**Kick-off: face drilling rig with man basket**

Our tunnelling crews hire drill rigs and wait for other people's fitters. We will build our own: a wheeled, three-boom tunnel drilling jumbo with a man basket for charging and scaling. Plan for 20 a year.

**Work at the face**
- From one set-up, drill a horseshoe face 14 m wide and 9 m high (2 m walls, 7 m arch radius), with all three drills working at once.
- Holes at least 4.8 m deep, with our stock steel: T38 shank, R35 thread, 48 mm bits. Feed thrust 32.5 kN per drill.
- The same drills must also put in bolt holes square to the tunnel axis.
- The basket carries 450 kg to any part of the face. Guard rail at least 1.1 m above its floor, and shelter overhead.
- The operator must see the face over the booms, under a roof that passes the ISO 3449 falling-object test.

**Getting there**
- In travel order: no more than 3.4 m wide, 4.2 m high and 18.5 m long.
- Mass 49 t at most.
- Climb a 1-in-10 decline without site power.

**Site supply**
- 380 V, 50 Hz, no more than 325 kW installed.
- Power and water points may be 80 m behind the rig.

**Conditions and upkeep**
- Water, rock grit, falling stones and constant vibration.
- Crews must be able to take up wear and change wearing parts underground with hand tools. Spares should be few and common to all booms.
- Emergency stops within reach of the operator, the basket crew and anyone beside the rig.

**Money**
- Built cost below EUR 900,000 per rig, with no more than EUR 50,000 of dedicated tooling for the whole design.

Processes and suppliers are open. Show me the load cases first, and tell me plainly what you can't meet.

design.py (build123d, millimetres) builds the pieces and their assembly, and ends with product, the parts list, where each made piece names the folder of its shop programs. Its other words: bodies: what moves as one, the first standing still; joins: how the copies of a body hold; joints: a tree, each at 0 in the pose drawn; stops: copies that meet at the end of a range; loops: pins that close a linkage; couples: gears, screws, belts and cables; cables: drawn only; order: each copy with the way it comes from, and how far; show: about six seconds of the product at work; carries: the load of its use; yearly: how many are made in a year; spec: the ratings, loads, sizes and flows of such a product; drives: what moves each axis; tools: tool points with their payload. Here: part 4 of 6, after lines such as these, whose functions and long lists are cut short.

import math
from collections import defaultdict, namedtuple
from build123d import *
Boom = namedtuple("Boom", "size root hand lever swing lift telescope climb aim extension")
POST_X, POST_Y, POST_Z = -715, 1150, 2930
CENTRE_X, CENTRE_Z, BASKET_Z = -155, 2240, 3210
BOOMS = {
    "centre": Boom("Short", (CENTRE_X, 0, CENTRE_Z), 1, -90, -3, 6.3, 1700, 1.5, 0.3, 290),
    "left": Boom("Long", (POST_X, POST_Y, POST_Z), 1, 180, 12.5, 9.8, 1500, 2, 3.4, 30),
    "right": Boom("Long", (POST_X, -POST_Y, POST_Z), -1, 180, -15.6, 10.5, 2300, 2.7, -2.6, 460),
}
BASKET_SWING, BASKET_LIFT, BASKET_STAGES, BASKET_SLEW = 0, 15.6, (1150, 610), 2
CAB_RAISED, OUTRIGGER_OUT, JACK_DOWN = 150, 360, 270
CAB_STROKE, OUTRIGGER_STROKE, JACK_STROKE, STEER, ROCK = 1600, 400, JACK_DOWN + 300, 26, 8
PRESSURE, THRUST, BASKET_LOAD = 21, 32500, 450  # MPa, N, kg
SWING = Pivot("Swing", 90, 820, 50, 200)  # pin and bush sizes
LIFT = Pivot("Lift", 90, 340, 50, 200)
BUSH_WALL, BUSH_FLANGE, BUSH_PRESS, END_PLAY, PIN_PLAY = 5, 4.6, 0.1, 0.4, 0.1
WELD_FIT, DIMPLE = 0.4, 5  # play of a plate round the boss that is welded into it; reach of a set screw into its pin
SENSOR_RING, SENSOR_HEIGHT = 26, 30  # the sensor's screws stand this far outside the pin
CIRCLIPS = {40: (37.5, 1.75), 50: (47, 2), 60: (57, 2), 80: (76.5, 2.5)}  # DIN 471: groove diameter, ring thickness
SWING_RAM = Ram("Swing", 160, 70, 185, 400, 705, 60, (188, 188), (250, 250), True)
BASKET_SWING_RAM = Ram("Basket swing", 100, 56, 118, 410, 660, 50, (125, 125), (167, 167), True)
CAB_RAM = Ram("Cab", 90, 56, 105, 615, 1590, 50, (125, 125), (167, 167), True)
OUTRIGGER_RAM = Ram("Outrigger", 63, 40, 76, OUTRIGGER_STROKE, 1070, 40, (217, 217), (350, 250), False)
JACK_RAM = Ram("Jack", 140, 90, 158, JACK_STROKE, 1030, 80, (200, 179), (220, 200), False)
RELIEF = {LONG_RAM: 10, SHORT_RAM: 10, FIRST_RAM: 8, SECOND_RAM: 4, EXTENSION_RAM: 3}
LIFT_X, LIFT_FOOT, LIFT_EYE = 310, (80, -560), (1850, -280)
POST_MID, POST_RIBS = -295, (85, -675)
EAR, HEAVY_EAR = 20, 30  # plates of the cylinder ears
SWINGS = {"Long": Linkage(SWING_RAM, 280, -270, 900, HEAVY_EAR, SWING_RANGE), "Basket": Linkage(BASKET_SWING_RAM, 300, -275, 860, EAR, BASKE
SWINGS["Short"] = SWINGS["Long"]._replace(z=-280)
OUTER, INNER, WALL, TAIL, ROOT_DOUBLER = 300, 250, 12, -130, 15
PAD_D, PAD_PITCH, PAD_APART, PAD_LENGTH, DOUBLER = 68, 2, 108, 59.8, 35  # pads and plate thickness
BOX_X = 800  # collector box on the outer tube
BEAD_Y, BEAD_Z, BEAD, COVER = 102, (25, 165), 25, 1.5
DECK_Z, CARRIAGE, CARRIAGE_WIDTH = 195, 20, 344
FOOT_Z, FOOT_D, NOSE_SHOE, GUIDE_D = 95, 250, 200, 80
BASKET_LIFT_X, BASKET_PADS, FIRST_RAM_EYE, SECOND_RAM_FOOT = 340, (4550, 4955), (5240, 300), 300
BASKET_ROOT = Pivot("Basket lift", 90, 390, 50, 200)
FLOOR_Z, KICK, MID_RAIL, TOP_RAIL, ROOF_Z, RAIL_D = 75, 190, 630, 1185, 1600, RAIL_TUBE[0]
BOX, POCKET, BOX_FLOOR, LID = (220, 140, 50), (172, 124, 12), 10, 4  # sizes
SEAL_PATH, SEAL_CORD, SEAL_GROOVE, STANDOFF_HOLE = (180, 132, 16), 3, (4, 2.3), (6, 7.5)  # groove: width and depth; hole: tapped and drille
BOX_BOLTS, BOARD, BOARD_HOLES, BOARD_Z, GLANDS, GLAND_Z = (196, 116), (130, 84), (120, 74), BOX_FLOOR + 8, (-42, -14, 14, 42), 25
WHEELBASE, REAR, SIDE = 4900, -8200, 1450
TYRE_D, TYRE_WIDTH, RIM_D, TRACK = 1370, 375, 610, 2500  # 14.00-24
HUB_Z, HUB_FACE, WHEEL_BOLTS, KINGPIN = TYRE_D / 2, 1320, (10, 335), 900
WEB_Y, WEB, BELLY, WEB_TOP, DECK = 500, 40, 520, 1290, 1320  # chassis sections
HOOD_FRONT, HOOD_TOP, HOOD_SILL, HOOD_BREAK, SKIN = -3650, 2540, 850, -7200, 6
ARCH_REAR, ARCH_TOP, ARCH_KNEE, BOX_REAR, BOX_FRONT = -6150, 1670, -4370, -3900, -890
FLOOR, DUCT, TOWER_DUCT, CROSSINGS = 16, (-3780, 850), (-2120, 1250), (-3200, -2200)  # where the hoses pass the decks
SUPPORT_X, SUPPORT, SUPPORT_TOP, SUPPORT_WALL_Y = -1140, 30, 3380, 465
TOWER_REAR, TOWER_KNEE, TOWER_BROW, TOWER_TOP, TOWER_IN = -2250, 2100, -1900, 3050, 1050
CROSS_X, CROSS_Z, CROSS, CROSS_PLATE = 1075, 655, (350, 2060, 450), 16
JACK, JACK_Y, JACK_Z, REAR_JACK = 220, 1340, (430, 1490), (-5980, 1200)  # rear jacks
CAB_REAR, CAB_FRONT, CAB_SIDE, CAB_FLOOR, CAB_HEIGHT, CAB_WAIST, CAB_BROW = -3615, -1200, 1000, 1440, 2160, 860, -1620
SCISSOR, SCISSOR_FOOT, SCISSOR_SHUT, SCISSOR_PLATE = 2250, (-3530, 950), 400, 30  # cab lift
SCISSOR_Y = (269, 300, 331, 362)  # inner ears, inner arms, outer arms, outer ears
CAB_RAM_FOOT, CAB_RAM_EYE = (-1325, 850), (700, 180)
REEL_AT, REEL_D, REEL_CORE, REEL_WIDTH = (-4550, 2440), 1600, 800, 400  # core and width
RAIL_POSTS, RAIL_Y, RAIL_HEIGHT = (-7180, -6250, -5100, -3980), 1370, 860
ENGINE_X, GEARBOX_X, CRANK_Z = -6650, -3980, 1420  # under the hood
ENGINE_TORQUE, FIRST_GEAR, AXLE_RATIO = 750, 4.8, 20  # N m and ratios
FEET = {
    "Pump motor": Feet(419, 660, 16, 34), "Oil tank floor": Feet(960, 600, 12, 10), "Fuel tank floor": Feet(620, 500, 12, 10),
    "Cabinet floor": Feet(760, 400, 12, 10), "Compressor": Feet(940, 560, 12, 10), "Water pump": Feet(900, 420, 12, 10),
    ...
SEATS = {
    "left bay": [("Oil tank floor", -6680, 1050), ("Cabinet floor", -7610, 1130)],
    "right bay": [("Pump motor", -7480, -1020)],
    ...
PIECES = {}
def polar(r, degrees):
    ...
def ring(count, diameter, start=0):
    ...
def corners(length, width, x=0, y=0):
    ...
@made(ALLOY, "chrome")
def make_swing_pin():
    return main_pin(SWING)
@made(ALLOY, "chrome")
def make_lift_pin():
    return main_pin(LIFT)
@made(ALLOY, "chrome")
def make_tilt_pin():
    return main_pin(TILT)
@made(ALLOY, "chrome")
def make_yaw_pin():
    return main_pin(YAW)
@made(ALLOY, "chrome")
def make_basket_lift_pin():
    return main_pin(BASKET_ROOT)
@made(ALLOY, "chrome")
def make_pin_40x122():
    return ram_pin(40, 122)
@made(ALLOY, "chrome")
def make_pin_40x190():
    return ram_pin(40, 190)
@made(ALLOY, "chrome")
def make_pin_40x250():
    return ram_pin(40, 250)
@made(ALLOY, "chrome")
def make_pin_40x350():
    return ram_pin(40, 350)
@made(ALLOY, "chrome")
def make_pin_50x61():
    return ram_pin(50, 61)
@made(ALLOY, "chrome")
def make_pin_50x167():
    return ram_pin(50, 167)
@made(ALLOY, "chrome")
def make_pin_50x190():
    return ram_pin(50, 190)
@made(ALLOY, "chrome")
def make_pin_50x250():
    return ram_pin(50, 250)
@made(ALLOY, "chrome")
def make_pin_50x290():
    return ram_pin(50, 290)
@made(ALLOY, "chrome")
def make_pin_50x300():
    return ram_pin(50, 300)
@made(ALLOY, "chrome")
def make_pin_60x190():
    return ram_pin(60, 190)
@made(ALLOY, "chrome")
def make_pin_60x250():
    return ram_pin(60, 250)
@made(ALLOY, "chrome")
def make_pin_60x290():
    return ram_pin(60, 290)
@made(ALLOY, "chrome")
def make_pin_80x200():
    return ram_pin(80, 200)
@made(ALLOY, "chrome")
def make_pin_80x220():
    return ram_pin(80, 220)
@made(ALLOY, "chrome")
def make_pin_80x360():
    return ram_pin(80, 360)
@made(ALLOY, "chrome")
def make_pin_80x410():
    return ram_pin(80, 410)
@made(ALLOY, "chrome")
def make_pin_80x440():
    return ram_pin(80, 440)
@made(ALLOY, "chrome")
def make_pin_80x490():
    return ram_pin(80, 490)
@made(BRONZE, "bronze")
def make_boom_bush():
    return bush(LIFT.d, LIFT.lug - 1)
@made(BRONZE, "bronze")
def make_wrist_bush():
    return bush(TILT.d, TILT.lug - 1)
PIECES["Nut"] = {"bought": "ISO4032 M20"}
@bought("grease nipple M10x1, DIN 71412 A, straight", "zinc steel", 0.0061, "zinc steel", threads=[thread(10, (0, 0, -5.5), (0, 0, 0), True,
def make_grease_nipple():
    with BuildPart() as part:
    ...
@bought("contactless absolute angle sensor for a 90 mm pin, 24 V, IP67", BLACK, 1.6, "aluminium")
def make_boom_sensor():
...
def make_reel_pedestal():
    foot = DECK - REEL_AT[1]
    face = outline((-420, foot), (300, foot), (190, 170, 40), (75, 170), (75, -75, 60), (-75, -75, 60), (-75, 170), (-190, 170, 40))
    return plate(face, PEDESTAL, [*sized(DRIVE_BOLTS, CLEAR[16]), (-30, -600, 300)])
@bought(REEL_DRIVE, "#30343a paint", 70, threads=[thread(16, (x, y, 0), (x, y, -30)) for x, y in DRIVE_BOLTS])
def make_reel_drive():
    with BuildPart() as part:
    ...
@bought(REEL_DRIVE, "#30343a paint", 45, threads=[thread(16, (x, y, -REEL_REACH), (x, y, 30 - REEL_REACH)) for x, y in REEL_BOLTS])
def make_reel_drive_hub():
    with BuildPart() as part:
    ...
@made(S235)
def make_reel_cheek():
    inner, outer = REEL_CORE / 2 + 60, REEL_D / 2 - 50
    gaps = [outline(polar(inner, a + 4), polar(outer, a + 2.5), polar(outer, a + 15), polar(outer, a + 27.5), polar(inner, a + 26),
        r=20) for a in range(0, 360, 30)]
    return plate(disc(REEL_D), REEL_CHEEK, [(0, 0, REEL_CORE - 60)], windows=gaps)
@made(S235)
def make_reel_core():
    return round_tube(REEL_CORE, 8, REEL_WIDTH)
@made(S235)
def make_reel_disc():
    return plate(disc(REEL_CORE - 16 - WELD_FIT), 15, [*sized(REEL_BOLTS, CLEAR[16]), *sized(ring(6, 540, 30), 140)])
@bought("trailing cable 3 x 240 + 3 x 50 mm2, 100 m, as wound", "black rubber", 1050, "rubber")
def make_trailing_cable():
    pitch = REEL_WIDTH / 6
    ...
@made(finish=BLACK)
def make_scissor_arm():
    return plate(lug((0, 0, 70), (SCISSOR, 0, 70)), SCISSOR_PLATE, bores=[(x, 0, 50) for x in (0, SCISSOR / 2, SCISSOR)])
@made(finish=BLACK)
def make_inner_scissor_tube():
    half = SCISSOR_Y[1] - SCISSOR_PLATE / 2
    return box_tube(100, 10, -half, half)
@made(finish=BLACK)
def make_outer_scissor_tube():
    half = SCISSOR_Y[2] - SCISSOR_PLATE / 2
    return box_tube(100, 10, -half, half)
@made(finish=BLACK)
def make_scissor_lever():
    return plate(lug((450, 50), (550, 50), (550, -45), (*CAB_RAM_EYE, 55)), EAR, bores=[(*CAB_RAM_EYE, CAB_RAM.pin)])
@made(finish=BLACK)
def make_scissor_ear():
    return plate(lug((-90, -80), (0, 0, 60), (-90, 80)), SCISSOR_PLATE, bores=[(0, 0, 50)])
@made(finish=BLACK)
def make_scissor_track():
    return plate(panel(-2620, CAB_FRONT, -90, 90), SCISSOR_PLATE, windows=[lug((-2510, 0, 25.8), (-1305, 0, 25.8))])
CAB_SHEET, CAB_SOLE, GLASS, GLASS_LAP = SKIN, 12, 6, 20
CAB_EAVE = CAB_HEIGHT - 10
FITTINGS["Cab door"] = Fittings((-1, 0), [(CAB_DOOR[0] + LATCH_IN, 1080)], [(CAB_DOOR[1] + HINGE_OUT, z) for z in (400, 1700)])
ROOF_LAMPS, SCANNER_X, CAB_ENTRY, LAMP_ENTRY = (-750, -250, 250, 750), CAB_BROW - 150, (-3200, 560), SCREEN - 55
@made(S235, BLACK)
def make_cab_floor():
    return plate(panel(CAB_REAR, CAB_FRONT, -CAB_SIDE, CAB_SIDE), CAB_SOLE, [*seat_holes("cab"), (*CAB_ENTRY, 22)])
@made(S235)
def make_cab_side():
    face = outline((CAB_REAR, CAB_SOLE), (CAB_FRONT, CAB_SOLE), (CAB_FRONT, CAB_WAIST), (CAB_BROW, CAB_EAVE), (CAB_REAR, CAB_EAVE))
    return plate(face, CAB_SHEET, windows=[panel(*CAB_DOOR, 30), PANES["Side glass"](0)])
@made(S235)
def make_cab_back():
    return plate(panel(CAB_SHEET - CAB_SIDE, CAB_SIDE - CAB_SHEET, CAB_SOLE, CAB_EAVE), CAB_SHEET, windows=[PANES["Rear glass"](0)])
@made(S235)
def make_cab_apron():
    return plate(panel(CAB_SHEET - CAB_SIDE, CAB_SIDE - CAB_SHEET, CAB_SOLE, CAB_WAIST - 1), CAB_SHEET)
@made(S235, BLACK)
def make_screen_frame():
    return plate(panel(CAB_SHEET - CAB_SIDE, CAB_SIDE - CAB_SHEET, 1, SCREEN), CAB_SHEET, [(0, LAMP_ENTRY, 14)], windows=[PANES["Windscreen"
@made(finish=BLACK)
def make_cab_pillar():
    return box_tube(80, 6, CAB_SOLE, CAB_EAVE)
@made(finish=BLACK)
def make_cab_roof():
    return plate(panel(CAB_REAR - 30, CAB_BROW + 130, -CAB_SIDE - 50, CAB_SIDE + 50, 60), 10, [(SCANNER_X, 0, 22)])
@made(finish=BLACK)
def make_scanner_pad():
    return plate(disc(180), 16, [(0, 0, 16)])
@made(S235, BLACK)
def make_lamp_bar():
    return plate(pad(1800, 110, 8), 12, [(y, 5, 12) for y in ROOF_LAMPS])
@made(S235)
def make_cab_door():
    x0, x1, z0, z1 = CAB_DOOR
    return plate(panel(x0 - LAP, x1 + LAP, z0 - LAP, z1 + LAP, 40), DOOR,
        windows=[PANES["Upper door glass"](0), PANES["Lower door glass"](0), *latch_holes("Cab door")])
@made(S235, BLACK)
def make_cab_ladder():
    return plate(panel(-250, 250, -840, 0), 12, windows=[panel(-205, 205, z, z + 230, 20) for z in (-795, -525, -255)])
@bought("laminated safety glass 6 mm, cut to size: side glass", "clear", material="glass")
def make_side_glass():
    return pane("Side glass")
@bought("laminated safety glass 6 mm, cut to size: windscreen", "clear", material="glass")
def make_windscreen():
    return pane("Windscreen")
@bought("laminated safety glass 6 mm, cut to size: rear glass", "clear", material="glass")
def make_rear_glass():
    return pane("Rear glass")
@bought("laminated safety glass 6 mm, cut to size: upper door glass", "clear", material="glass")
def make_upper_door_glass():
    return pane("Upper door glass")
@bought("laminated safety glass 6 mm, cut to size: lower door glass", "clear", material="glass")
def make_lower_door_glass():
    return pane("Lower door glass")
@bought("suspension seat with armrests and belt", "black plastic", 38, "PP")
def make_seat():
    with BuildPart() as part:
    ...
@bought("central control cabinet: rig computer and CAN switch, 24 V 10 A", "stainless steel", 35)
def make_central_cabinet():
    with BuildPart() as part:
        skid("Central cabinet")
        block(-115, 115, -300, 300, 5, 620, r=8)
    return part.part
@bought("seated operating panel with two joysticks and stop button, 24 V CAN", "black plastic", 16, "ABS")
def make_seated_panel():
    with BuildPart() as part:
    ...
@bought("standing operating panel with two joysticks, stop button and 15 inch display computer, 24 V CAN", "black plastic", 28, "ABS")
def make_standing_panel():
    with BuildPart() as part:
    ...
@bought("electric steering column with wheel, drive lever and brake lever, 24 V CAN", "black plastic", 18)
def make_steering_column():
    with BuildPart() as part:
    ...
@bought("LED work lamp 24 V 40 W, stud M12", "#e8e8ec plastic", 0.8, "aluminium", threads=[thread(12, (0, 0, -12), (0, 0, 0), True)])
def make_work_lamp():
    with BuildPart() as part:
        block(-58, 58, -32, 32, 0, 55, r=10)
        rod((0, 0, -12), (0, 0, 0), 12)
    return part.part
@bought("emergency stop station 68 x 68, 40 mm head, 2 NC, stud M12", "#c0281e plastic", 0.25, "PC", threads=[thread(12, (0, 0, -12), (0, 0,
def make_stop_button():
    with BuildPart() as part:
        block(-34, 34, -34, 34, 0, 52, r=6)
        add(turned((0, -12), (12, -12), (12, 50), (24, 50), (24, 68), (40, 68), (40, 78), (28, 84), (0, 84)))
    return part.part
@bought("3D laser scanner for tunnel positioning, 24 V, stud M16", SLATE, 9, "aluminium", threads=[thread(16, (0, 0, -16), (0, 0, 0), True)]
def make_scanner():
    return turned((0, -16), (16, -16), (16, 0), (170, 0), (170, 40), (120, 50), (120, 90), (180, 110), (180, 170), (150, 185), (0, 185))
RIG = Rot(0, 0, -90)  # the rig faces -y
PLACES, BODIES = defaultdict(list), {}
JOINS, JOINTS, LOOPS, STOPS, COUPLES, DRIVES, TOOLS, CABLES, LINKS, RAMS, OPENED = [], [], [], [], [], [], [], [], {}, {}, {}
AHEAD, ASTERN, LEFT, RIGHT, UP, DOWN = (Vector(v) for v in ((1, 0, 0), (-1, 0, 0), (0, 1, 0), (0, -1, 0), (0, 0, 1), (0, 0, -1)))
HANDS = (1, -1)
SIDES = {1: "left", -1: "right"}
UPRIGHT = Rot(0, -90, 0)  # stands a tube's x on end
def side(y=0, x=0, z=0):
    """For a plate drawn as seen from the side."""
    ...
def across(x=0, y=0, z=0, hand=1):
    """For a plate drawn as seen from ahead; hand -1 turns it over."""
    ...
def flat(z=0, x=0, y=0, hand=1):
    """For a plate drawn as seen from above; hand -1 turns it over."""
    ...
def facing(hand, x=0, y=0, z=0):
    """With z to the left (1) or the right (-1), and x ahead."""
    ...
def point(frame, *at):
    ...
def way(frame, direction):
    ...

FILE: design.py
class Link:
    """A rigid body with its frame, and the bench on which its pieces are put together."""

    def __init__(self, name, frame, steps=None):
        self.name, self.frame, self.steps = name, frame, [] if steps is None else steps
        BODIES.setdefault(name, [])
        LINKS.setdefault(name, self)

    def at(self, place=Location(), bench=None):
        """The same body in another frame, or worked on at another link's bench."""
        return Link(self.name, self.frame * place, (bench or self).steps)

    def aside(self, place=Location()):
        """The same body on a new bench."""
        return Link(self.name, self.frame * place)

    def add(self, piece, place=Location()):
        PLACES[piece].append(self.frame * place)
        BODIES[self.name].append(f"{piece}-{len(PLACES[piece])}")
        return BODIES[self.name][-1]

    def step(self, copies, *moves):
        """The moves lead from the place outward."""
        moves = [way(self.frame, move) for move in moves]
        route = {"path": [list(m) for m in moves]} if len(moves) > 1 else {"from": list(moves[0].normalized()), "travel": round(moves[0].length)}
        self.steps.append({"put": list(copies), **route})

    def put(self, piece, place, *moves, to=(), by="weld"):
        copy = self.add(piece, place)
        if moves:
            self.step([copy], *moves)
        else:
            self.steps.append({"put": [copy]})
        JOINS.extend([copy, other, by] for other in ([to] if isinstance(to, str) else to))
        return copy

    def take(self, name, other, *moves):
        self.steps.append({"group": name, "steps": other.steps})
        self.step([f"@{name}"], *moves)

    def bolts(self, d, length, seat, pattern, *onward):
        """Bolts whose heads bear on the seat's xy plane."""
        piece = f"Bolt M{d}x{length}"
        PIECES[piece] = {"bought": f"ISO4017 M{d}x{length}"}
        self.step([self.add(piece, seat * Pos(x, y)) for x, y in pattern], way(seat, UP) * (length + 5), *onward)

    def bolts_from_both_sides(self, d, length, seat, pattern, reach):
        for s in HANDS:
            self.bolts(d, length, seat, [at for at in pattern if s * point(seat, *at).Y > 0], LEFT * s * reach)


def joint(name, kind, parent, child, axis, limits=None, now=0, **more):
    """A joint at the child's origin; now is its value as drawn."""
    reach = {"range": [round(v - now, 2) for v in limits]} if limits else {}
    JOINTS.append({"name": name, "type": kind, "on": parent.name, "moves": child.name, "at": list(point(child.frame)),
        "axis": list(way(child.frame, axis)), **reach, **more})


def drive(name, by, rated, speed, brake=True):
    """The relief valves set the peak; a cylinder's brake is its holding valve"""
    DRIVES.append({"joint": name, "by": list(by), "rated": round(rated), "peak": round(rated * 1.15), "speed": speed, "brake": brake})


def push(ram):
    return RELIEF.get(ram, PRESSURE) * math.pi / 4 * ram.bore ** 2


def pull(ram):
    return PRESSURE * math.pi / 4 * (ram.bore ** 2 - ram.rod ** 2)


def fit_bushes(fork, pivot, lugs):
    """fork: in the joint's frame, with z along the pin and x toward the lugs' tips; lugs: at -z, then +z."""
    for s, plate_ in zip((-1, 1), lugs):
        fork.put("Boom bush" if pivot.d == LIFT.d else "Wrist bush", flat(s * pivot.gap / 2, hand=-s), DOWN * s * (pivot.lug + 5), AHEAD * 500,
            to=plate_, by="press")


def fit_pin(fork, inner, pivot, tip, boss_place):
    """The pin turns with the inner link; the sensor sits over its head."""
    pin = Link(inner.name, Location(Plane(point(fork.frame), x_dir=way(inner.frame * boss_place, AHEAD), z_dir=way(fork.frame, UP))), fork.steps)
    outside, screw = pivot.gap / 2 + pivot.lug, (pivot.boss - pivot.d) // 2 + DIMPLE
    pin.put(f"{pivot.name} pin", flat(outside), UP * (2 * outside + 20))
    PIECES[f"Set screw M16x{screw}"] = {"bought": f"ISO4026 M16x{screw}"}
    inner.at(boss_place, fork).put(f"Set screw M16x{screw}", across((pivot.boss - PIN_PLAY) / 2), AHEAD * 150)
    fork.step([fork.add("Grease nipple", across(tip, 0, s * (outside - pivot.lug / 2))) for s in HANDS], AHEAD * 40)
    fork.put("Boom sensor" if pivot.d == LIFT.d else "Wrist sensor", flat(outside) * Rot(0, 0, 180), UP * 60)
    fork.bolts(10, 50, flat(outside + SENSOR_HEIGHT), [(0, s * (pivot.d / 2 + SENSOR_RING)) for s in HANDS])


def fit_circlip(link, d, face, shank):
    """In the groove below z = face."""
    PIECES[f"Circlip {d}"] = {"bought": f"shaft circlip DIN 471 {d} x {CIRCLIPS[d][1]}", "material": "spring steel", "finish": "blackened spring steel",
        "flexible": True}
    link.put(f"Circlip {d}", flat(face - END_PLAY - 0.05, hand=-1), DOWN * 20, to=shank, by="snap")


def clip_pin(link, d, grip, *onward):
    """A pin along the link's z with its circlip."""
    fit_circlip(link, d, -grip / 2, link.put(f"Pin {d}x{grip}", flat(grip / 2), UP * (grip + 15), *onward))


def fit_grommet(link, hole, bore_, wall, sheet):
    """link: in the middle of the sheet's hole."""
    piece = f"Grommet {hole}x{bore_}x{wall}"
    PIECES[piece] = {"bought": f"rubber grommet for a {hole} mm hole, {hole} x {bore_}, {wall} mm panel", "material": "rubber NBR", "finish": "black rubber"}
    link.put(piece, flat(), UP * 40, to=sheet, by="snap")


class Actuator:
    """A cylinder between a point of one link and a point of another; its pins lie along the base link's axis."""

    def __init__(self, name, ram, base, foot, driven, tip, axis, swings=True):
        self.ram, self.base, self.driven, self.joint = ram, base, driven, next(j for j in JOINTS if j["name"] == name)
        start, end, axis = point(base.frame, *foot), point(driven.frame, *tip), way(base.frame, axis)
        self.length = (end - start).length
        self.frame = Location(Plane(start, x_dir=end - start, z_dir=(end - start).cross(axis)))
        out = self.length - ram.closed
        shell = Link(f"{name} barrel" if swings else base.name, self.frame)
        piston = Link(f"{name} rod" if swings else driven.name, self.frame * Pos(out, 0, 0))
        self.shell, RAMS[name] = shell, self
        self.copies = [shell.add(f"{ram.name} barrel"), piston.add(f"{ram.name} rod")]
        if swings:
            joint(f"{name} foot", "hinge", base, shell, LEFT)
            joint(f"{name} stroke", "slide", shell, piston, AHEAD, (0, ram.stroke), out)
            LOOPS.append({"between": [piston.name, driven.name], "at": list(end), "axis": list(axis)})
        else:
            STOPS.extend({"joint": name, "at": at, "between": self.copies} for at in self.joint["range"])

    def lever(self, turn):
        """Its arm about the joint that it drives, in metres, with the joint turned from the pose as drawn."""
        centre, axis = Vector(self.joint["at"]), Axis((0, 0, 0), self.joint["axis"])
        foot, tip = point(self.frame) - centre, point(self.frame, self.length, 0, 0) - centre
        tip = tip.rotate(axis, turn if self.driven.name == self.joint["moves"] else -turn)
        return foot.cross((tip - foot).normalized()).length / 1000

    def least_lever(self):
        return min(self.lever(turn) for turn in self.joint["range"])

    def put(self, bench, *moves):
        bench.step(self.copies, *moves)
        return self

    def pin_foot(self, bench, hand=1):
        clip_pin(Link(self.base.name, self.frame * facing(hand), bench.steps), self.ram.pin, self.ram.grips[0])
        return self

    def pin_tip(self, bench, hand=1, *onward):
        clip_pin(Link(self.driven.name, self.frame * facing(hand, self.length), bench.steps), self.ram.pin, self.ram.grips[1], *onward)
        return self


def xz(at, y=0):
    return at[0], y, at[1]


# ---------------------------------------------------------------- frame
rig = Link("carrier", RIG)
shelves, walls = {}, {}


def build_frame():
    """The chassis with its boxes, hood, boom support and outrigger box: one MAG weldment."""
    members = {}
    webs = {1: [rig.put("Front web", side(WEB_Y))]}
    webs[1].append(rig.put("Rear web", side(WEB_Y), LEFT * 300, to=webs[1][0]))
    for x in (NOSE_MEMBER, CAB_FRONT + 10, SCISSOR_FOOT[0] - 100, -5750):
        members[x] = rig.put("Cross member", across(x), RIGHT * 300, to=webs[1][x < HOOD_FRONT])
    members[-2600] = rig.put("Low cross member", across(-2600), RIGHT * 300, to=webs[1][0])
    for s in HANDS:
        x = s * (TRUNNION_X + 40) - WHEELBASE
        members[x] = rig.put("Axle bridge", across(x, 0, HUB_Z), RIGHT * 300, to=webs[1][1])
    lids = [rig.put("Long box plate", flat(z), RIGHT * 1100, to=[webs[1][0], members[NOSE_MEMBER], members[CAB_FRONT + 10]]) for z in (940, 1260)]
    lids += [rig.put("Short box plate", flat(z), AHEAD * 600, to=[webs[1][0], members[NOSE_MEMBER]]) for z in (550, 710)]
    webs[-1] = [rig.put("Front web", side(-WEB_Y), RIGHT * 300, to=[*lids, *[m for x, m in members.items() if x > HOOD_FRONT]])]
    webs[-1].append(rig.put("Rear web", side(-WEB_Y), RIGHT * 300, to=[webs[-1][0], *[m for x, m in members.items() if x < HOOD_FRONT]]))
    flanges, decks, hoods = {}, {}, []
    for s in HANDS:
        front, rear = webs[s]
        out = LEFT * s * 1200
        rig.put("Scissor ear", side(s * SCISSOR_Y[0], *SCISSOR_FOOT), UP * 600, to=members[SCISSOR_FOOT[0] - 100])
        rig.put("Scissor track", side(s * SCISSOR_Y[3], 0, SCISSOR_FOOT[1]), UP * 600, to=[members[-2600], members[CAB_FRONT + 10]])
        rig.put("Ram ear", side(s * (CAB_RAM.grips[0] - EAR) / 2, *CAB_RAM_FOOT) * Rot(0, 0, 180), UP * 700, to=members[CAB_FRONT + 10])
        flanges[s] = rig.put("Front flange", flat((DECK + WEB_TOP) / 2, hand=s), UP * 300, to=front)
        tail = rig.put("Rear flange", flat((DECK + WEB_TOP) / 2, hand=s), UP * 300, to=[rear, flanges[s]])
        rig.put("Reel pedestal", side(s * PEDESTAL_Y, *REEL_AT), UP * 100, to=tail)
        rig.put("Belly flange", flat(BELLY - 15, hand=s), out, to=[front, rear])
        rig.put("Axle seat", flat(AXLE_SEAT + 15, 0, s * WEB_Y), out, to=front)
        brackets = [rig.put("Jack bracket", across(REAR_JACK[0] + x, hand=s), out, to=rear) for x in (-70, 70)]
        jack_tube(rig.at(Pos(REAR_JACK[0], s * REAR_JACK[1])), out, brackets)
        floor = rig.put(f"{SIDES[s].title()} box floor", flat(BELLY + FLOOR / 2, hand=s), out, to=front)
        ends = [rig.put("Box end", across(x, hand=s), out, to=floor) for x in (BOX_REAR + 6, BOX_FRONT - 6)]
        decks[s] = rig.put("Box deck", flat(DECK - FLOOR / 2, hand=s), out, to=[*ends, flanges[s]])
        walls["box", s] = rig.put("Box side", side(s * (SIDE - SKIN / 2)), out, to=[floor, decks[s], *ends])
        bay = rig.put(f"{SIDES[s].title()} bay floor", flat(HOOD_SILL + FLOOR / 2, hand=s), out, to=rear)
        rig.put("Rear skirt", side(s * (INSIDE - 20)), out, to=bay)
        end = rig.put("Bay end", across(ARCH_REAR - 6, hand=s), out, to=bay)
        wall = rig.put("Arch wall", side(s * (FLANGE_OUT - 6)), UP * 600, to=tail)
        splash = rig.put("Arch splash", side(s * (INSIDE + FLANGE_OUT) / 2), out, to=[wall, decks[s]])
        arch = rig.put("Arch deck", flat(ARCH_TOP + FLOOR / 2, hand=s), UP * 300, to=[wall, end, splash])
        walls["hood", s] = rig.put("Hood side", side(s * (SIDE - SKIN / 2)), out, to=[bay, arch, end])
        rig.put("Roof ledge", flat(HOOD_TOP - SKIN - 7.5, 0, s * LEDGE_Y), UP * 300, to=walls["hood", s])  # welded from below
        rig.put("Button boss", side(s * (SIDE - 6), *REAR_STOP), out, to=walls["hood", s])
        hoods += [walls["hood", s], decks[s]]
    rig.put("Earth boss", facing(1, FRAME_EARTH[0], WEB_OUT, FRAME_EARTH[1]), LEFT * 200, UP * 1600, to=webs[1][1])
    rig.put("Bumper", across(WEB_END - 15), DOWN * 700, to=[webs[s][1] for s in HANDS])
    rig.put("Tail ledge", TAIL_RAKE * across(10, 0, TAIL_BOLT_Z), ASTERN * 200, to=[walls["hood", s] for s in HANDS])
    rig.put("Hood front", across(HOOD_FRONT - SKIN / 2), UP * 1400, to=hoods)

    web = rig.put("Support web", across(SUPPORT_X - SUPPORT / 2), UP * 300, to=[*flanges.values(), *decks.values()])
    sides = {s: rig.put("Support wall", side(s * SUPPORT_WALL_Y), AHEAD * 2000, to=[web, flanges[s]]) for s in HANDS}
    for s in HANDS:
        apart = s * (SWING_RAM.grips[0] - HEAVY_EAR) / 2
        rig.put("Swing ear", flat(swing_foot(BOOMS["centre"]).Z + apart), AHEAD * 1400, to=[web, sides[-1]])
        rig.put("Swing yoke", flat(swing_foot(BOOMS["left"]).Z + apart), AHEAD * 1400, to=[web, *sides.values()])
        rig.put("Ram ear", Pos(swing_foot(BASKET_POST)) * flat(s * (BASKET_SWING_RAM.grips[0] - EAR) / 2), AHEAD * 400, to=web)
    for name, boom in (*BOOMS.items(), ("basket", BASKET_POST)):
        x, y, z = boom.root
        hand = -1 if y < 0 else 1
        piece, beside = ("Side shelf", [sides[hand]]) if y else (f"{name.title()} shelf", list(sides.values()))
        shelves[name] = [rig.put(piece, flat(z + h, x, y, hand), AHEAD * 1800, to=[web, *beside]) for h in SHELF_Z]
    box = rig.aside(Pos(CROSS_X, 0, CROSS_Z))
    sole = box.put("Cross lid", flat((CROSS_PLATE - CROSS[2]) / 2))
    guides = [box.put("Beam guide", side(s * y), UP * 300, to=sole) for s in HANDS for y in GUIDES]
    faces = [box.put(piece, across(s * (CROSS[0] - CROSS_PLATE) / 2), AHEAD * s * 300, to=[sole, *guides]) for s,
        piece in zip(HANDS, ("Cross face", "Cross back"))]
    box.put("Cross lid", flat((CROSS[2] - CROSS_PLATE) / 2), UP * 300, to=faces)
    rig.take("outrigger box", box, AHEAD * 500)
    JOINS.extend([faces[1], other, "weld"] for other in (webs[1][0], webs[-1][0], *lids[2:]))
    fenders = []
    for s in HANDS:
        out = LEFT * s * 1200
        inner = rig.put("Tower inner wall", side(s * TOWER_IN), UP * 2000, to=[web, decks[s]])
        back = rig.put("Tower back", side(s * (TOWER_OUT + TOWER_IN + 10) / 2), out, to=[inner, decks[s]])
        walls["tower", s] = rig.put("Tower outer wall", side(s * (SIDE - 6)), out, to=[web, back, decks[s]])
        fenders.append(rig.put("Fender", side(s * (INSIDE + WEB_IN) / 2), AHEAD * 2400 + UP * 200, to=sides[s]))
        rig.put("Fender skirt", side(s * (SIDE - SKIN / 2)), out, to=[fenders[-1], walls["tower", s]])
    rig.put("Nose cover", side(), AHEAD * 1000 + UP * 1000, to=fenders)


def jack_tube(link, move, carriers):
    tube = link.put("Jack tube", Rot(0, 0, 90) * UPRIGHT, move, to=carriers)
    link.put("Jack cap", flat(JACK_Z[1] + 6) * Rot(0, 0, 90), UP * 100, to=tube)


def build_jack(name, tube):
    leg = Link(name, tube.frame * Pos(0, 0, -JACK_DOWN))
    joint(name, "slide", tube, leg, DOWN, (0, JACK_STROKE), JACK_DOWN)
    foot = leg.put("Jack foot", flat(JACK_DOWN + 15))
    leg.put("Jack leg", Rot(0, 0, 90) * UPRIGHT, UP * 200, to=foot)
    ram = Actuator(name, JACK_RAM, tube, (0, 0, JACK_PIN), leg, (0, 0, JACK_PIN - JACK_RAM.closed), AHEAD, False).put(leg, UP * 1100).pin_tip(leg)
    tube.take(name, leg, DOWN * 1100)
    drive(name, ram.pin_foot(tube).copies, push(JACK_RAM), 60)


def build_outriggers():
    for s in HANDS:
        build_jack(f"{SIDES[s]} rear jack", rig.at(Pos(REAR_JACK[0], s * REAR_JACK[1])))
        name = f"{SIDES[s]} outrigger"
        box = rig.at(Pos(CROSS_X, 0, CROSS_Z) * Rot(0, 0, 90 * s))
        beam = Link(name, box.frame * Pos(OUTRIGGER_OUT, 0, 0))
        joint(name, "slide", rig, beam, AHEAD, (0, OUTRIGGER_STROKE), OUTRIGGER_OUT)
        jack = beam.at(Pos(JACK_Y, 0, -CROSS_Z))
        jack_tube(jack, AHEAD * 300, beam.put("Outrigger beam", flat()))
        build_jack(f"{SIDES[s]} front jack", jack)
        ram = Actuator(name, OUTRIGGER_RAM, box, (OUTRIGGER_FOOT, 0, 0), beam, (OUTRIGGER_FOOT + OUTRIGGER_RAM.closed, 0, 0), LEFT, False)
        ram.put(beam, ASTERN * 1200).pin_tip(beam, -s)
        box.take(name, beam, AHEAD * 1600)
        drive(name, ram.pin_foot(box, -s).copies, pull(OUTRIGGER_RAM), 60)


# ---------------------------------------------------------------- driveline and machinery
def bolt_down(link, unit, x, y, *onward):
    feet = FEET[unit]
    link.bolts(feet.thread, {12: 25, 16: feet.foot + FLOOR, 20: 55}[feet.thread], Pos(x, y, feet.foot), corners(feet.x, feet.y), *onward)


def mount(link, unit, x, y, *moves, group=None, over=600):
    """A unit on the link's xy plane; its four bolts come the same way, over its top."""
    if group:
        link.take(unit.lower(), group, *moves)
    else:
        link.put(unit, Pos(x, y), *moves)
    bolt_down(link, unit, x, y, UP * over, *moves[1:])


def build_axles():
    front = rig.at(Pos(0, 0, HUB_Z))
    shafts = Link("cardan shafts", front.frame, rig.steps)
    joint(shafts.name, "hinge", rig, shafts, AHEAD)
    parts = [front.add("Front axle"), shafts.add("Front pinion", Pos(-PINION, 0, 0))]
    for s in HANDS:
        hub_ = Link(f"{SIDES[s]} front wheel", front.frame * facing(s, 0, s * HUB_FACE), rig.steps)
        parts.append(hub_.add("Front hub"))
        joint(hub_.name, "hinge", rig, hub_, UP * s)
        COUPLES.append({"follows": hub_.name, "drive": shafts.name, "ratio": 1 / AXLE_RATIO, "between": [parts[-1], parts[1]], "unit": True})
    front.step(parts, DOWN * 500)
    front.bolts(24, 60, flat(AXLE_SEAT - 30 - HUB_Z, hand=-1), [(x, y + s * WEB_Y) for s in HANDS for x, y in AXLE_BOLTS])

    axle = Link("rear axle", RIG * Pos(-WHEELBASE, 0, HUB_Z))
    joint("axle rock", "hinge", rig, axle, AHEAD, (-ROCK, ROCK), holds_by="load")
    parts, knuckles = [axle.add("Rear axle")], {}
    for s in HANDS:
        knuckles[s] = Link(f"{SIDES[s]} knuckle", axle.frame * Pos(0, s * KINGPIN))
        hub_ = Link(f"{SIDES[s]} rear wheel", axle.frame * facing(s, 0, s * HUB_FACE), rig.steps)
        parts += [knuckles[s].add("Knuckle", flat(hand=s)), hub_.add("Rear hub")]
        joint("steering" if s > 0 else "right kingpin", "hinge", axle, knuckles[s], UP, (-STEER, STEER) if s > 0 else None)
        joint(hub_.name, "hinge", knuckles[s], hub_, UP * s)
        STOPS.append({"joint": "axle rock", "at": s * ROCK, "between": [parts[0], f"Rear web-{1 if s > 0 else 2}"]})
    tie = Link("tie rod", axle.frame * Pos(*TIE_ROD))
    shell = Link("steering barrel", axle.frame * Pos(STEER_ARM[0], STEER_FOOT))
    piston = Link("steering rod", shell.frame)
    parts += [tie.add("Tie rod", Pos(0, -TIE_ROD[1])), shell.add("Steering barrel"), piston.add("Steering rod")]
    joint("tie rod", "hinge", knuckles[1], tie, UP)
    joint("steering foot", "hinge", axle, shell, UP)
    joint("steering stroke", "slide", shell, piston, LEFT, (-94, 99))
    LOOPS.append({"between": [tie.name, knuckles[-1].name], "at": list(point(axle.frame, TIE_ROD[0], -TIE_ROD[1], 0)), "axis": [0, 0, 1]})
    LOOPS.append({"between": [piston.name, knuckles[1].name], "at": list(point(axle.frame, *STEER_ARM, 0)), "axis": [0, 0, 1]})
    drive("steering", parts[-2:], 14000, 15)
    axle.steps.append({"put": parts})
    hanger = rig.at(Pos(-WHEELBASE, 0, HUB_Z), axle)
    for s in HANDS:
        bearing = hanger.aside(across(s * TRUNNION_X, hand=-s))
        seat = bearing.put("Trunnion plate", flat())
        bearing.put("Trunnion bush", flat(20), UP * 100, to=seat, by="press")
        hanger.take(f"{'front' if s > 0 else 'rear'} trunnion", bearing, AHEAD * (160 if s > 0 else -60), UP * 400)
    rig.take("rear axle", axle, DOWN * 800)
    for s in HANDS:
        rig.bolts(24, 80, across(s * (TRUNNION_X - 20) - WHEELBASE, 0, HUB_Z, -s), TRUNNION_BOLTS)


def build_driveline():
    shafts, crank, astern = LINKS["cardan shafts"], Link("crankshaft", RIG * Pos(ENGINE_X + ENGINE_NOSE, 0, CRANK_Z), rig.steps), Rot(0, 0, 180)
    lay_ = Link("layshaft", RIG * Pos(GEARBOX_X, 0, LAYSHAFT_Z))
    for link in (crank, lay_):
        joint(link.name, "hinge", rig, link, AHEAD)
    span = GEARBOX_X - GEARBOX_HALF - ENGINE_X - ENGINE_NOSE
    train = [crank.add("Transmission input", Pos(span + GEARBOX_HALF, 0, 0)), lay_.add("Layshaft"), shafts.add("Transmission output", Pos(GEARBOX_X, 0, 0))]
    turning = {"Engine": [crank.add("Engine output", astern)], "Radiator": [], "Transmission": train}
    shafts.put("Rear shaft", Pos(GEARBOX_X - GEARBOX_HALF, 0, 0) * astern, AHEAD * 120, DOWN * 400)
    for unit, x, z in SEATS["web"]:
        mount(rig.at(facing(-1, x, WEB_IN, z)), unit, 0, 0, UP * 200, LEFT * 1900, over=200)
    for unit, x, y in SEATS["rails"]:
        rig.step([rig.add(unit, Pos(x, y, DECK)), *turning[unit]], UP * 2200)
        bolt_down(rig.at(flat(DECK)), unit, x, y)
    crank.put("Engine shaft", flat(), UP * 1300)
    shafts.put("Front shaft", Pos(GEARBOX_X + GEARBOX_HALF, 0, 0), DOWN * 400)
    for link, x, s in ((shafts, GEARBOX_X - GEARBOX_HALF, -1), (shafts, GEARBOX_X + GEARBOX_HALF, 1), (shafts, -PINION, -1), (crank, span, -1), (crank, 0, 1)):
        link.bolts_from_both_sides(12, 30, across(x + YOKE * s, hand=s), SHAFT_BOLTS, 150)
    drop = WHEELS[HUB_Z][0][1] / WHEELS[LAYSHAFT_Z][1][1]
    COUPLES.append({"follows": lay_.name, "drive": shafts.name, "ratio": -drop, "between": train[1:], "unit": True})
    COUPLES.append({"follows": crank.name, "drive": lay_.name, "ratio": -FIRST_GEAR / drop, "between": train[:2], "unit": True})
    drive(shafts.name, ["Engine-1", *turning["Engine"]], 0.8 * ENGINE_TORQUE * FIRST_GEAR, round(2200 * 6 / FIRST_GEAR))


def build_tank(deck, unit, x, y, size, fittings, *moves):
    name = unit.removesuffix(" floor")
    tank = deck.aside(Pos(x, y, FEET[unit].foot))
    parts = [tank.put(unit, flat(-FEET[unit].foot / 2))]
    for turn in (0, 180):
        parts.append(tank.put(f"{name} wall", flat(size[2] / 2) * Rot(0, 0, turn), UP * (size[2] + 50), to=parts[:]))
    lid = tank.put(f"{name} lid", flat(size[2] + 6), UP * 100, to=parts[1:])
    for u, v, hole, hose in DIP_HOSES[name]:
        fit_grommet(tank.at(flat(size[2] + 6, u, v)), hole, hose, 12, lid)
    for piece, at in fittings:
        tank.put(piece, Pos(*at, size[2] + 12), UP * 60)
    mount(deck, unit, x, y, *moves, group=tank)


def hang_door(name, link, piece, hand, wall, panes=()):
    """link: on the wall's outer face, as seen from the right; hand: the side that the wall faces."""
    def seat(at, height):
        return Location(Plane((*at, -hand * height), x_dir=FITTINGS[piece].way, z_dir=DOWN * hand))

    door, fixed, (_, latches, hinges) = Link(name, link.frame), link.aside(), FITTINGS[piece]
    bolt = Link(f"{name} latch", door.frame * seat([sum(v) / len(v) for v in zip(*latches)], DOOR))
    OPENED[name] = {bolt.name: LATCH_THROW}
    leaf = door.put(piece, flat(-hand * DOOR / 2))
    for at in hinges:
        hinge = [fixed.add("Hinge block", seat(at, HINGE_Z)), door.add("Hinge flap", seat(at, HINGE_Z))]
        door.step(hinge, DOWN * hand * 60)
        JOINS.extend([part, other, "weld"] for part, other in zip(hinge, (wall, leaf)))
    joint(name, "hinge", link, door.at(seat(hinges[0], HINGE_Z)), RIGHT, (0, DOOR_OPEN), after=OPENED[name], holds_by=hinge)
    STOPS.extend({"joint": name, "at": at, "between": pair} for at, pair in ((0, [leaf, wall]), (DOOR_OPEN, [leaf, hinge[0]])))
    unit = [bolt.add(DOOR_BOLTS.get(piece, "Door bolt")), *[door.add("Door latch", seat(at, DOOR)) for at in latches]]
    door.step(unit, UP * hand * 60)
    JOINS.extend([dish, leaf, "weld"] for dish in unit[1:])
    falls = {"holds_by": "hand"} if FITTINGS[piece].way[1] else {}  # an upright bolt drops shut when the paddle is let go
    joint(bolt.name, "slide", door, bolt, ASTERN, (0, LATCH_THROW), **falls)
    STOPS.extend({"joint": bolt.name, "at": end, "between": unit[:2]} for end in (0, LATCH_THROW))
    if piece == "Cabinet door":
        door.put("Earth boss", flat(0, *DOOR_EARTH), UP * 60, to=leaf)
    link.take(name, door, Vector(FITTINGS[piece].way) * -LATCH_THROW, DOWN * hand * 200)
    for glass in panes:
        door.at(bench=link).put(glass, flat(-hand * (DOOR + GLASS / 2)), DOWN * hand * 100, to=leaf, by="glue")


def build_cabinet(deck, unit, x, y):
    length, depth, height = CABINET
    cabinet = deck.aside(Pos(x, y, FEET[unit].foot))
    sole = cabinet.put(unit, flat(-FEET[unit].foot / 2))
    shell = cabinet.put("Cabinet shell", flat(height / 2), UP * 100, to=sole)
    cabinet.put("Mounting plate", side(GEAR_Y - 4, 0, height / 2), LEFT * 600, to=shell)
    front = cabinet.put("Cabinet front", side((depth + SKIN) / 2), LEFT * 100, to=[shell, sole])
    cabinet.put("Cabinet top", flat(height + SKIN / 2), UP * 100, to=[shell, front])
    cabinet.put("Cable entry", flat(height + SKIN + 5, 0, ENTRY_Y), UP * 100)
    cabinet.bolts(6, 16, flat(height + SKIN + 10, 0, ENTRY_Y), ENTRY_BOLTS)
    for piece, u, v in sorted(SWITCHGEAR, key=lambda gear: -abs(gear[1])):
        back = cabinet.at(facing(1, u, GEAR_Y, height / 2 + v))
        back.put(piece, flat(), UP * 20 + ASTERN * u / 5, UP * 500)
        back.bolts(6, 12, flat(6), GEAR_BOLTS)
    hang_door("cabinet door", cabinet.at(side(depth / 2 + SKIN, 0, CABINET_DOOR_Z)), "Cabinet door", 1, front)
    mount(deck, unit, x, y, UP * 1800, group=cabinet)


def build_pump_set(name, deck, x, y):
    pack = deck.aside(Pos(x, y))
    pack.put("Pump motor", flat())
    pack.put("Pump stack", Pos(MOTOR_FACE, 0, MOTOR_AXIS), AHEAD * 200)
    pack.bolts(16, 45, across(MOTOR_FACE + 20, 0, MOTOR_AXIS), BELL_BOLTS)
    deck.take(f"{name} pump set", pack, UP * 1800)
    bolt_down(deck, "Pump motor", x, y)


def build_machinery():
    bay, box = rig.at(flat(HOOD_SILL + FLOOR)), rig.at(flat(BELLY + FLOOR))
    build_tank(bay, *SEATS["left bay"][0], OIL_TANK, [*[("Oil filter", at) for at in FILTERS], ("Filler cap", OIL_FILLER)], UP * 1800)
    build_cabinet(bay, *SEATS["left bay"][1])
    build_pump_set("centre", bay, *SEATS["right bay"][0][1:])
    for s in HANDS:
        _, x, y = SEATS["arch"][0]
        build_pump_set(SIDES[s], rig.at(flat(ARCH_TOP + FLOOR)), x, s * y)
        large, rear, small = SEATS[f"{SIDES[s]} box"]
        out = (UP * 45, LEFT * s * 1100)
        mount(box, *small, out[0], AHEAD * (large[1] - small[1]), out[1])
        mount(box, *large, *out)
        if s > 0:
            build_tank(box, *rear, FUEL_TANK, [("Filler cap", FUEL_FILLER)], *out)
        else:
            mount(box, *rear, *out)
        for unit, x, z in SEATS["tower"]:
            mount(rig.at(facing(s, x, s * (TOWER_IN + 10), z)), unit, 0, 0, UP * 500)


def build_reels():
    for s, name in ((1, "cable reel"), (-1, "hose reel")):
        stand = rig.at(facing(s, REEL_AT[0], s * (PEDESTAL_Y - PEDESTAL / 2), REEL_AT[1]))
        reel = Link(name, stand.frame * Pos(0, 0, -REEL_REACH - 7.5))
        joint(name, "hinge", rig, reel, UP * s)
        core = reel.put("Reel core", flat(-REEL_WIDTH / 2))
        reel.put("Reel disc", flat(), UP * 300, to=core)
        for h in HANDS:
            reel.put("Reel cheek", flat(h * (REEL_WIDTH + REEL_CHEEK) / 2), UP * h * 100, to=core)
        unit = [stand.add("Reel drive"), reel.add("Reel drive hub", flat(REEL_REACH + 7.5))]
        reel.step(unit, UP * 400)
        reel.bolts(16, 40, flat(-7.5, hand=-1), REEL_BOLTS)
        if s > 0:
            reel.steps.append({"put": [reel.add("Trailing cable", flat(-REEL_WIDTH / 2))], "in_place": "wound"})
        rig.take(name, reel, UP * 1100)
        stand.bolts(16, 50, flat(PEDESTAL), DRIVE_BOLTS)
        drive(name, unit, 2000, 90)


def fit_covers():
    roof = rig.aside(flat(HOOD_TOP))
    sheet = roof.put("Hood roof", flat(-SKIN / 2))
    for x in (HOOD_BREAK + 60, -6400, REEL_AT[0] - 930):
        roof.put("Roof bow", flat(-SKIN - 30, x) * Rot(0, 0, 90), DOWN * 100, to=sheet)
    roof.put("Tail cover", side(z=-HOOD_TOP), ASTERN * 200, to=sheet)
    for s in HANDS:
        sockets = [roof.put("Rail foot", flat(10, x, s * RAIL_Y), UP * 100, to=sheet) for x, _ in DECK_RAIL[::3]]
        feet = [roof.put("Post foot", flat(10, x, s * RAIL_Y), UP * 100, to=sheet) for x in RAIL_POSTS[1:-1]]
        posts = [roof.put("Rail post", Pos(x, s * RAIL_Y) * UPRIGHT, UP * 100, to=foot) for x, foot in zip(RAIL_POSTS[1:-1], feet)]
        hoop = roof.put("Deck rail", side(s * RAIL_Y), UP * 200, to=sockets)
        for k in (1, 2):
            roof.put("Knee rail", Pos(0, s * (RAIL_Y + RAIL_D / 2 + 10), k * RAIL_HEIGHT / 3), LEFT * s * 200, to=[hoop, *posts])
        gate = roof.at(Pos(HOOD_FRONT - 60, s * 1160))
        sockets = [gate.put("Rail foot", flat(10, 0, y), UP * 100, to=sheet) for y, _ in FRONT_RAIL[::3]]
        gate.put("Front rail", across(), UP * 200, to=sockets)
    rig.take("hood roof", roof, UP * 2500)
    rig.bolts_from_both_sides(12, 20, flat(HOOD_TOP), [(x, s * LEDGE_Y) for x in ROOF_BOLTS for s in HANDS], 600)
    rig.bolts(12, 20, TAIL_RAKE * across(-2, 0, TAIL_BOLT_Z, -1), [(y, 0) for y in TAIL_BOLTS])
    for s in HANDS:
        for wall, doors in (("hood", HOOD_DOORS), ("box", BOX_DOORS)):
            for k, (door, x, z) in enumerate(doors, 1):
                hang_door(f"{SIDES[s]} {wall} door {k}", rig.at(side(s * SIDE, x, z)), door, s, walls[wall, s])
        hang_door(f"{SIDES[s]} tower door", rig.at(side(s * SIDE)), "Tower door", s, walls["tower", s])
        for x, z in (REAR_STOP, FRONT_STOP):
            rig.put("Stop button", facing(s, x, s * SIDE, z), LEFT * s * 60)
        for end in ("front", "rear"):
            wheel = LINKS[f"{SIDES[s]} {end} wheel"]
            wheel.step([wheel.add(piece, flat(TRACK / 2 - HUB_FACE)) for piece in ("Rim", "Tyre")], UP * 600)
            wheel.bolts(20, 40, flat(15), ring(*WHEEL_BOLTS))
    tail_door = f"left hood door {len(HOOD_DOORS)}"  # the cabinet stands behind it
    OPENED["cabinet door"].update({**OPENED[tail_door], tail_door: DOOR_OPEN})
    rig.step([rig.add("Work lamp", across(CROSS_X + CROSS[0] / 2, y, CROSS_Z + z)) for y, z in LAMPS], AHEAD * 60)


# ---------------------------------------------------------------- cab
RAKE = Pos(CAB_FRONT, 0, CAB_WAIST) * Rot(0, -math.degrees(math.atan2(CAB_FRONT - CAB_BROW, CAB_EAVE - CAB_WAIST)), 0)  # of the windscreen


def scissor_angle(raised):
    return math.degrees(math.asin((SCISSOR_SHUT + raised) / SCISSOR))


def build_cab():
    angle = scissor_angle(CAB_RAISED)
    span, rise = polar(SCISSOR, angle)
    inner = Link("inner scissor", RIG * Pos(xz(SCISSOR_FOOT)) * Rot(0, -angle, 0))
    outer = Link("outer scissor", inner.frame * Pos(SCISSOR / 2, 0, 0) * Rot(0, 2 * angle, 0))
    hinge = Link("cab", RIG * Pos(SCISSOR_FOOT[0], 0, SCISSOR_FOOT[1] + rise))
    cab = LINKS["cab"] = Link("cab", RIG * Pos(0, 0, CAB_FLOOR + CAB_RAISED))
    joint("cab lift", "hinge", rig, inner, RIGHT, (scissor_angle(0), scissor_angle(CAB_STROKE)), angle)
    joint("scissor cross", "hinge", inner, outer, LEFT)
    joint("cab hinge", "hinge", outer, hinge, LEFT)
    for track, arm, z in ((rig, outer, 0), (cab, inner, rise)):
        LOOPS.append({"between": [track.name, arm.name], "type": "slot", "at": list(point(RIG, SCISSOR_FOOT[0] + span, 0, SCISSOR_FOOT[1] + z)),
                      "axis": list(way(RIG, LEFT)), "along": list(way(RIG, AHEAD))})
    tube = inner.put("Inner scissor tube", Pos(500, 0, 0) * Rot(0, 0, 90))
    brace = outer.put("Outer scissor tube", Pos(250 - SCISSOR / 2, 0, 0) * Rot(0, 0, 90))
    for s in HANDS:
        inner.put("Scissor lever", side(s * (CAB_RAM.grips[1] - EAR) / 2), UP * 200 + AHEAD * 200, to=tube)
        inner.put("Scissor arm", side(s * SCISSOR_Y[1]), LEFT * s * 100, to=tube)
        outer.put("Scissor arm", side(s * SCISSOR_Y[2], -SCISSOR / 2), LEFT * s * 100, to=brace)
    inner.take("outer scissor", outer, UP * 900)
    grip = 2 * SCISSOR_PLATE + 1
    for s in HANDS:
        clip_pin(inner.at(facing(s, SCISSOR / 2, s * (SCISSOR_Y[1] + SCISSOR_Y[2]) / 2)), 50, grip)
    rig.take("scissors", inner, UP * 2700)
    for s in HANDS:
        clip_pin(rig.at(facing(-s, SCISSOR_FOOT[0], s * (SCISSOR_Y[0] + SCISSOR_Y[1]) / 2, SCISSOR_FOOT[1])), 50, grip)
        clip_pin(outer.at(facing(-s, SCISSOR / 2, s * (SCISSOR_Y[2] + SCISSOR_Y[3]) / 2), rig), 50, grip)
    ram = Actuator("cab lift", CAB_RAM, rig, xz(CAB_RAM_FOOT), inner, xz(CAB_RAM_EYE), RIGHT).put(rig, UP * 2700).pin_foot(rig).pin_tip(rig)
    drive("cab lift", ram.copies, push(CAB_RAM) * ram.least_lever(), 3)

    floor = cab.put("Cab floor", flat(CAB_SOLE / 2))
    shell, sides = [], {}
    for s in HANDS:
        cab.put("Scissor ear", side(s * SCISSOR_Y[3], SCISSOR_FOOT[0], -90) * Rot(0, 0, -90), DOWN * 100, to=floor)
        cab.put("Scissor track", side(s * SCISSOR_Y[0], 0, -90), DOWN * 100, to=floor)
        cab.put("Cab ladder", side(s * (CAB_SIDE - 15), LADDER_X), DOWN * 100, to=floor)
        pillars = [cab.put("Cab pillar", Pos(x, s * (CAB_SIDE - CAB_SHEET - 40)) * UPRIGHT, UP * 100, to=floor) for x in (CAB_REAR + 60, -2350)]
        sides[s] = cab.put("Cab side", side(s * (CAB_SIDE - CAB_SHEET / 2)), LEFT * s * 100, to=[floor, *pillars])
        shell += [*pillars, sides[s]]
    back = cab.put("Cab back", across(CAB_REAR + CAB_SHEET / 2), ASTERN * 100, to=[floor, *sides.values()])
    cab.put("Cab apron", across(CAB_FRONT - CAB_SHEET / 2), AHEAD * 100, to=[floor, *sides.values()])
    screen = cab.put("Screen frame", RAKE * across(-CAB_SHEET / 2), AHEAD * 600, to=list(sides.values()))
    roof = cab.put("Cab roof", flat(CAB_EAVE + 5), UP * 100, to=[*sides.values(), back])
    cab.put("Scanner pad", flat(CAB_HEIGHT + 8, SCANNER_X), UP * 100, to=roof)
    cab.put("Lamp bar", across(CAB_BROW + 90, 0, CAB_EAVE - 55), AHEAD * 300, to=roof)
    fit_grommet(cab.at(flat(CAB_SOLE / 2, *CAB_ENTRY)), 22, 14, CAB_SOLE, floor)
    fit_grommet(cab.at(RAKE * across(-CAB_SHEET / 2, 0, LAMP_ENTRY, -1)), 14, 8, CAB_SHEET, screen)
    for unit, x, y in sorted(SEATS["cab"], key=lambda seat: -abs(seat[1] - LADDER_X)):
        mount(cab.at(flat(CAB_SOLE)), unit, x, y, UP * 100, AHEAD * (LADDER_X + 20 - x), LEFT * 2200, over=1600)
    for s in HANDS:
        hang_door(f"{SIDES[s]} cab door", cab.at(side(s * CAB_SIDE)), "Cab door", s, sides[s], ("Upper door glass", "Lower door glass"))
    for s in HANDS:
        cab.put("Side glass", side(s * (CAB_SIDE + GLASS / 2)), LEFT * s * 100, to=sides[s], by="glue")
    cab.put("Rear glass", across(CAB_REAR - GLASS / 2), ASTERN * 100, to=back, by="glue")
    cab.put("Windscreen", RAKE * across(GLASS / 2), AHEAD * 30, AHEAD * 400 + DOWN * 1000, to=screen, by="glue")
    cab.step([cab.add("Work lamp", across(CAB_BROW + 96, y, CAB_EAVE - 50)) for y in ROOF_LAMPS], AHEAD * 60)
    cab.put("Scanner", flat(CAB_HEIGHT + 16, SCANNER_X), UP * 60)
    rig.take("cab", cab, UP * 2900)
    for s in HANDS:
        clip_pin(hinge.at(facing(s, 0, s * (SCISSOR_Y[2] + SCISSOR_Y[3]) / 2), rig), 50, grip)
        clip_pin(inner.at(facing(s, SCISSOR, s * (SCISSOR_Y[0] + SCISSOR_Y[1]) / 2) * Rot(0, 0, s * angle), rig), 50, grip, UP * 250, ASTERN * 1050, UP * 1200)


# ---------------------------------------------------------------- booms
BASKET_POST = Boom("Basket", (POST_X, 0, BASKET_Z), -1, 180, BASKET_SWING, BASKET_LIFT, 0, 0, 0, 0)


def fit_swing_cylinder(name, boom):
    """The swing cylinders lie behind the posts, so they go in first."""
    post, linkage = Link(f"{name} post", RIG * Pos(boom.root) * Rot(0, 0, boom.swing)), SWINGS[boom.size]
    joint(f"{name} swing", "hinge", rig, post, UP, linkage.range, boom.swing)
    ram = Actuator(f"{name} swing", linkage.ram, rig, swing_foot(boom), post, (*polar(linkage.lever, boom.lever), linkage.z), UP * boom.hand)
    clear = {"Long": LEFT * boom.hand * 288, "Short": AHEAD * 160, "Basket": LEFT * 529}[boom.size]
    ram.put(rig, clear, AHEAD * 1500).pin_foot(rig, -boom.hand if boom.size == "Short" else boom.hand)
    drive(f"{name} swing", ram.copies, pull(linkage.ram) * ram.least_lever(), 5)
    return ram


def build_post(name, boom, ram):
    post, linkage = ram.driven, SWINGS[boom.size]
    pivot, prefix = (BASKET_ROOT, "Basket post") if boom is BASKET_POST else (LIFT, "Post")
    tube = post.put("Swing boss", flat(POST_MID))
    for s in HANDS:
        post.put(f"{ram.ram.name} lever", flat(linkage.z + s * (ram.ram.grips[1] - linkage.plate) / 2) * Rot(0, 0, boom.lever), UP * s * 500, to=tube)
    ribs = [post.put(f"{prefix} rib", flat(z), UP * s * 100, to=tube) for s, z in zip(HANDS, POST_RIBS)]
    cheeks = [post.put(f"{prefix} cheek", side(s * (pivot.gap + pivot.lug) / 2), LEFT * s * 300, to=ribs) for s in (-boom.hand, boom.hand)]
    fit_bushes(post.at(facing(boom.hand, LIFT_X if pivot is LIFT else BASKET_LIFT_X)), pivot, cheeks)
    fork = rig.at(Pos(boom.root) * flat(POST_MID))
    fit_bushes(fork, SWING, shelves[name])
    rig.take(post.name, post, AHEAD * 2400)
    fit_pin(fork, post, SWING, 130, flat(POST_MID))
    ram.pin_tip(rig, boom.hand if boom is BASKET_POST else -boom.hand, ASTERN * 350)


def weld_root(outer, tube, size, boss_piece, ear_piece):
    """The boss, its doublers and the lift ears of an outer tube."""
    outer.put(boss_piece, ROOT_BOSS, ASTERN * 300, to=tube)
    for s in HANDS:
        outer.put("Root doubler", side(s * (size + ROOT_DOUBLER) / 2), LEFT * s * 100, to=tube)
        outer.put(ear_piece, side(s * (size + HEAVY_EAR) / 2, *LIFT_EYE), LEFT * s * 100, to=tube)


ROOT_BOSS = side() * Rot(0, 0, 90)  # its set screw points up


def weld_doublers(link, tube, size, stations):
    piece = "Pad doubler" if size == OUTER else "Basket pad doubler"
    return {(x, turn): link.at(Rot(turn, 0, 0)).put(piece, flat((size + DOUBLER) / 2, x), UP * 100, to=tube) for x in stations for turn in FACES}

def screw_pads(link, size, stations, guarded=False):
    for turn in FACES:
        wall = link.at(Rot(turn, 0, 0))
        through_guard = [ASTERN * 400] if guarded and turn == 180 else []
        wall.step([wall.add("Wear pad", flat(size / 2 + DOUBLER, *at)) for x in stations for at in pad_spots(size, x)], UP * 75, *through_guard)


def fit_collector(name, link, size, hand):
    box = link.aside(flat(size / 2, BOX_X) * Rot(0, 0, 90 + 90 * hand))
    box.put("Collector box", flat())
    box.step([box.add("Standoff", flat(BOX_FLOOR, *at)) for at in corners(*BOARD_HOLES)], UP * 70)
    box.put("Collector board", flat(BOARD_Z), UP * 70)
    box.step([box.add("Board screw", flat(BOARD_Z + 1.6, *at)) for at in corners(*BOARD_HOLES)], UP * 70)
    box.step([box.add("Cable gland", facing(1, x, BOX[1] / 2, GLAND_Z)) for x in GLANDS], LEFT * 30)
    box.put("Lid seal", flat(BOX[2] - SEAL_GROOVE[1] + SEAL_CORD / 2), UP * 30)
    link.take(f"{name} collector", box, UP * 100)
    link.put("Collector lid", flat(size / 2 + BOX[2] + LID / 2, BOX_X), UP * 60)
    link.bolts(6, 65, flat(size / 2 + BOX[2] + LID, BOX_X), corners(*BOX_BOLTS))


def fit_manifold(seat):
    seat.put("Valve manifold", flat(20), UP * 300)
    seat.bolts(12, 25, flat(30), VALVE_BOLTS)


def hang_boom(name, boom, post, outer, pivot, size, reach):
    rig.take(f"{name} boom", outer, way(RIG.inverse() * outer.frame, AHEAD) * 700)
    fit_pin(post.at(facing(boom.hand, reach), rig), outer, pivot, 115, ROOT_BOSS)
    ram = Actuator(f"{name} lift", size, post, (reach + LIFT_FOOT[0], 0, LIFT_FOOT[1]), outer, xz(LIFT_EYE), RIGHT)
    ram.put(post.at(bench=rig), AHEAD * 500 + DOWN * 50).pin_foot(rig, -boom.hand).pin_tip(rig, -boom.hand)
    drive(f"{name} lift", ram.copies, push(size) * ram.lever(-boom.lift), 5)  # with the boom level, where its load is greatest


def fit_slides(link, x, z, up):
    """A pair of V-slides on the beads at height z, bolted to a plate above (1) or below (-1)."""
    for s in HANDS:
        place = Location(Plane((x, s * BEAD_Y, z), x_dir=(s * up, 0, 0), z_dir=(0, 0, up)))
        link.put("Slide", place, LEFT * s * 75)
        link.put("Slide holder", place, LEFT * s * 75)
    link.bolts_from_both_sides(12, 100, flat(z + up * (30 + CARRIAGE), hand=up), slide_bolts(x), 20)


def anchor_rope(name, link, wall):
    """link: in the middle of the wall, with z along the rope. The two nuts set the rope's tension and lock each other."""
    stud = link.aside()
    stud.put("Rope stud", flat())
    stud.put("Nut", flat(wall / 2), DOWN * 100)
    link.take(name, stud, UP * 80)
    link.put("Nut", flat(-wall / 2, hand=-1), DOWN * 40, Vector(-100, 0, 0))


def fit_guide(link, piece):
    """link: on the front of a 20 plate."""
    fit_circlip(link, GUIDE_D, -20, link.put(piece, flat(), UP * 150))
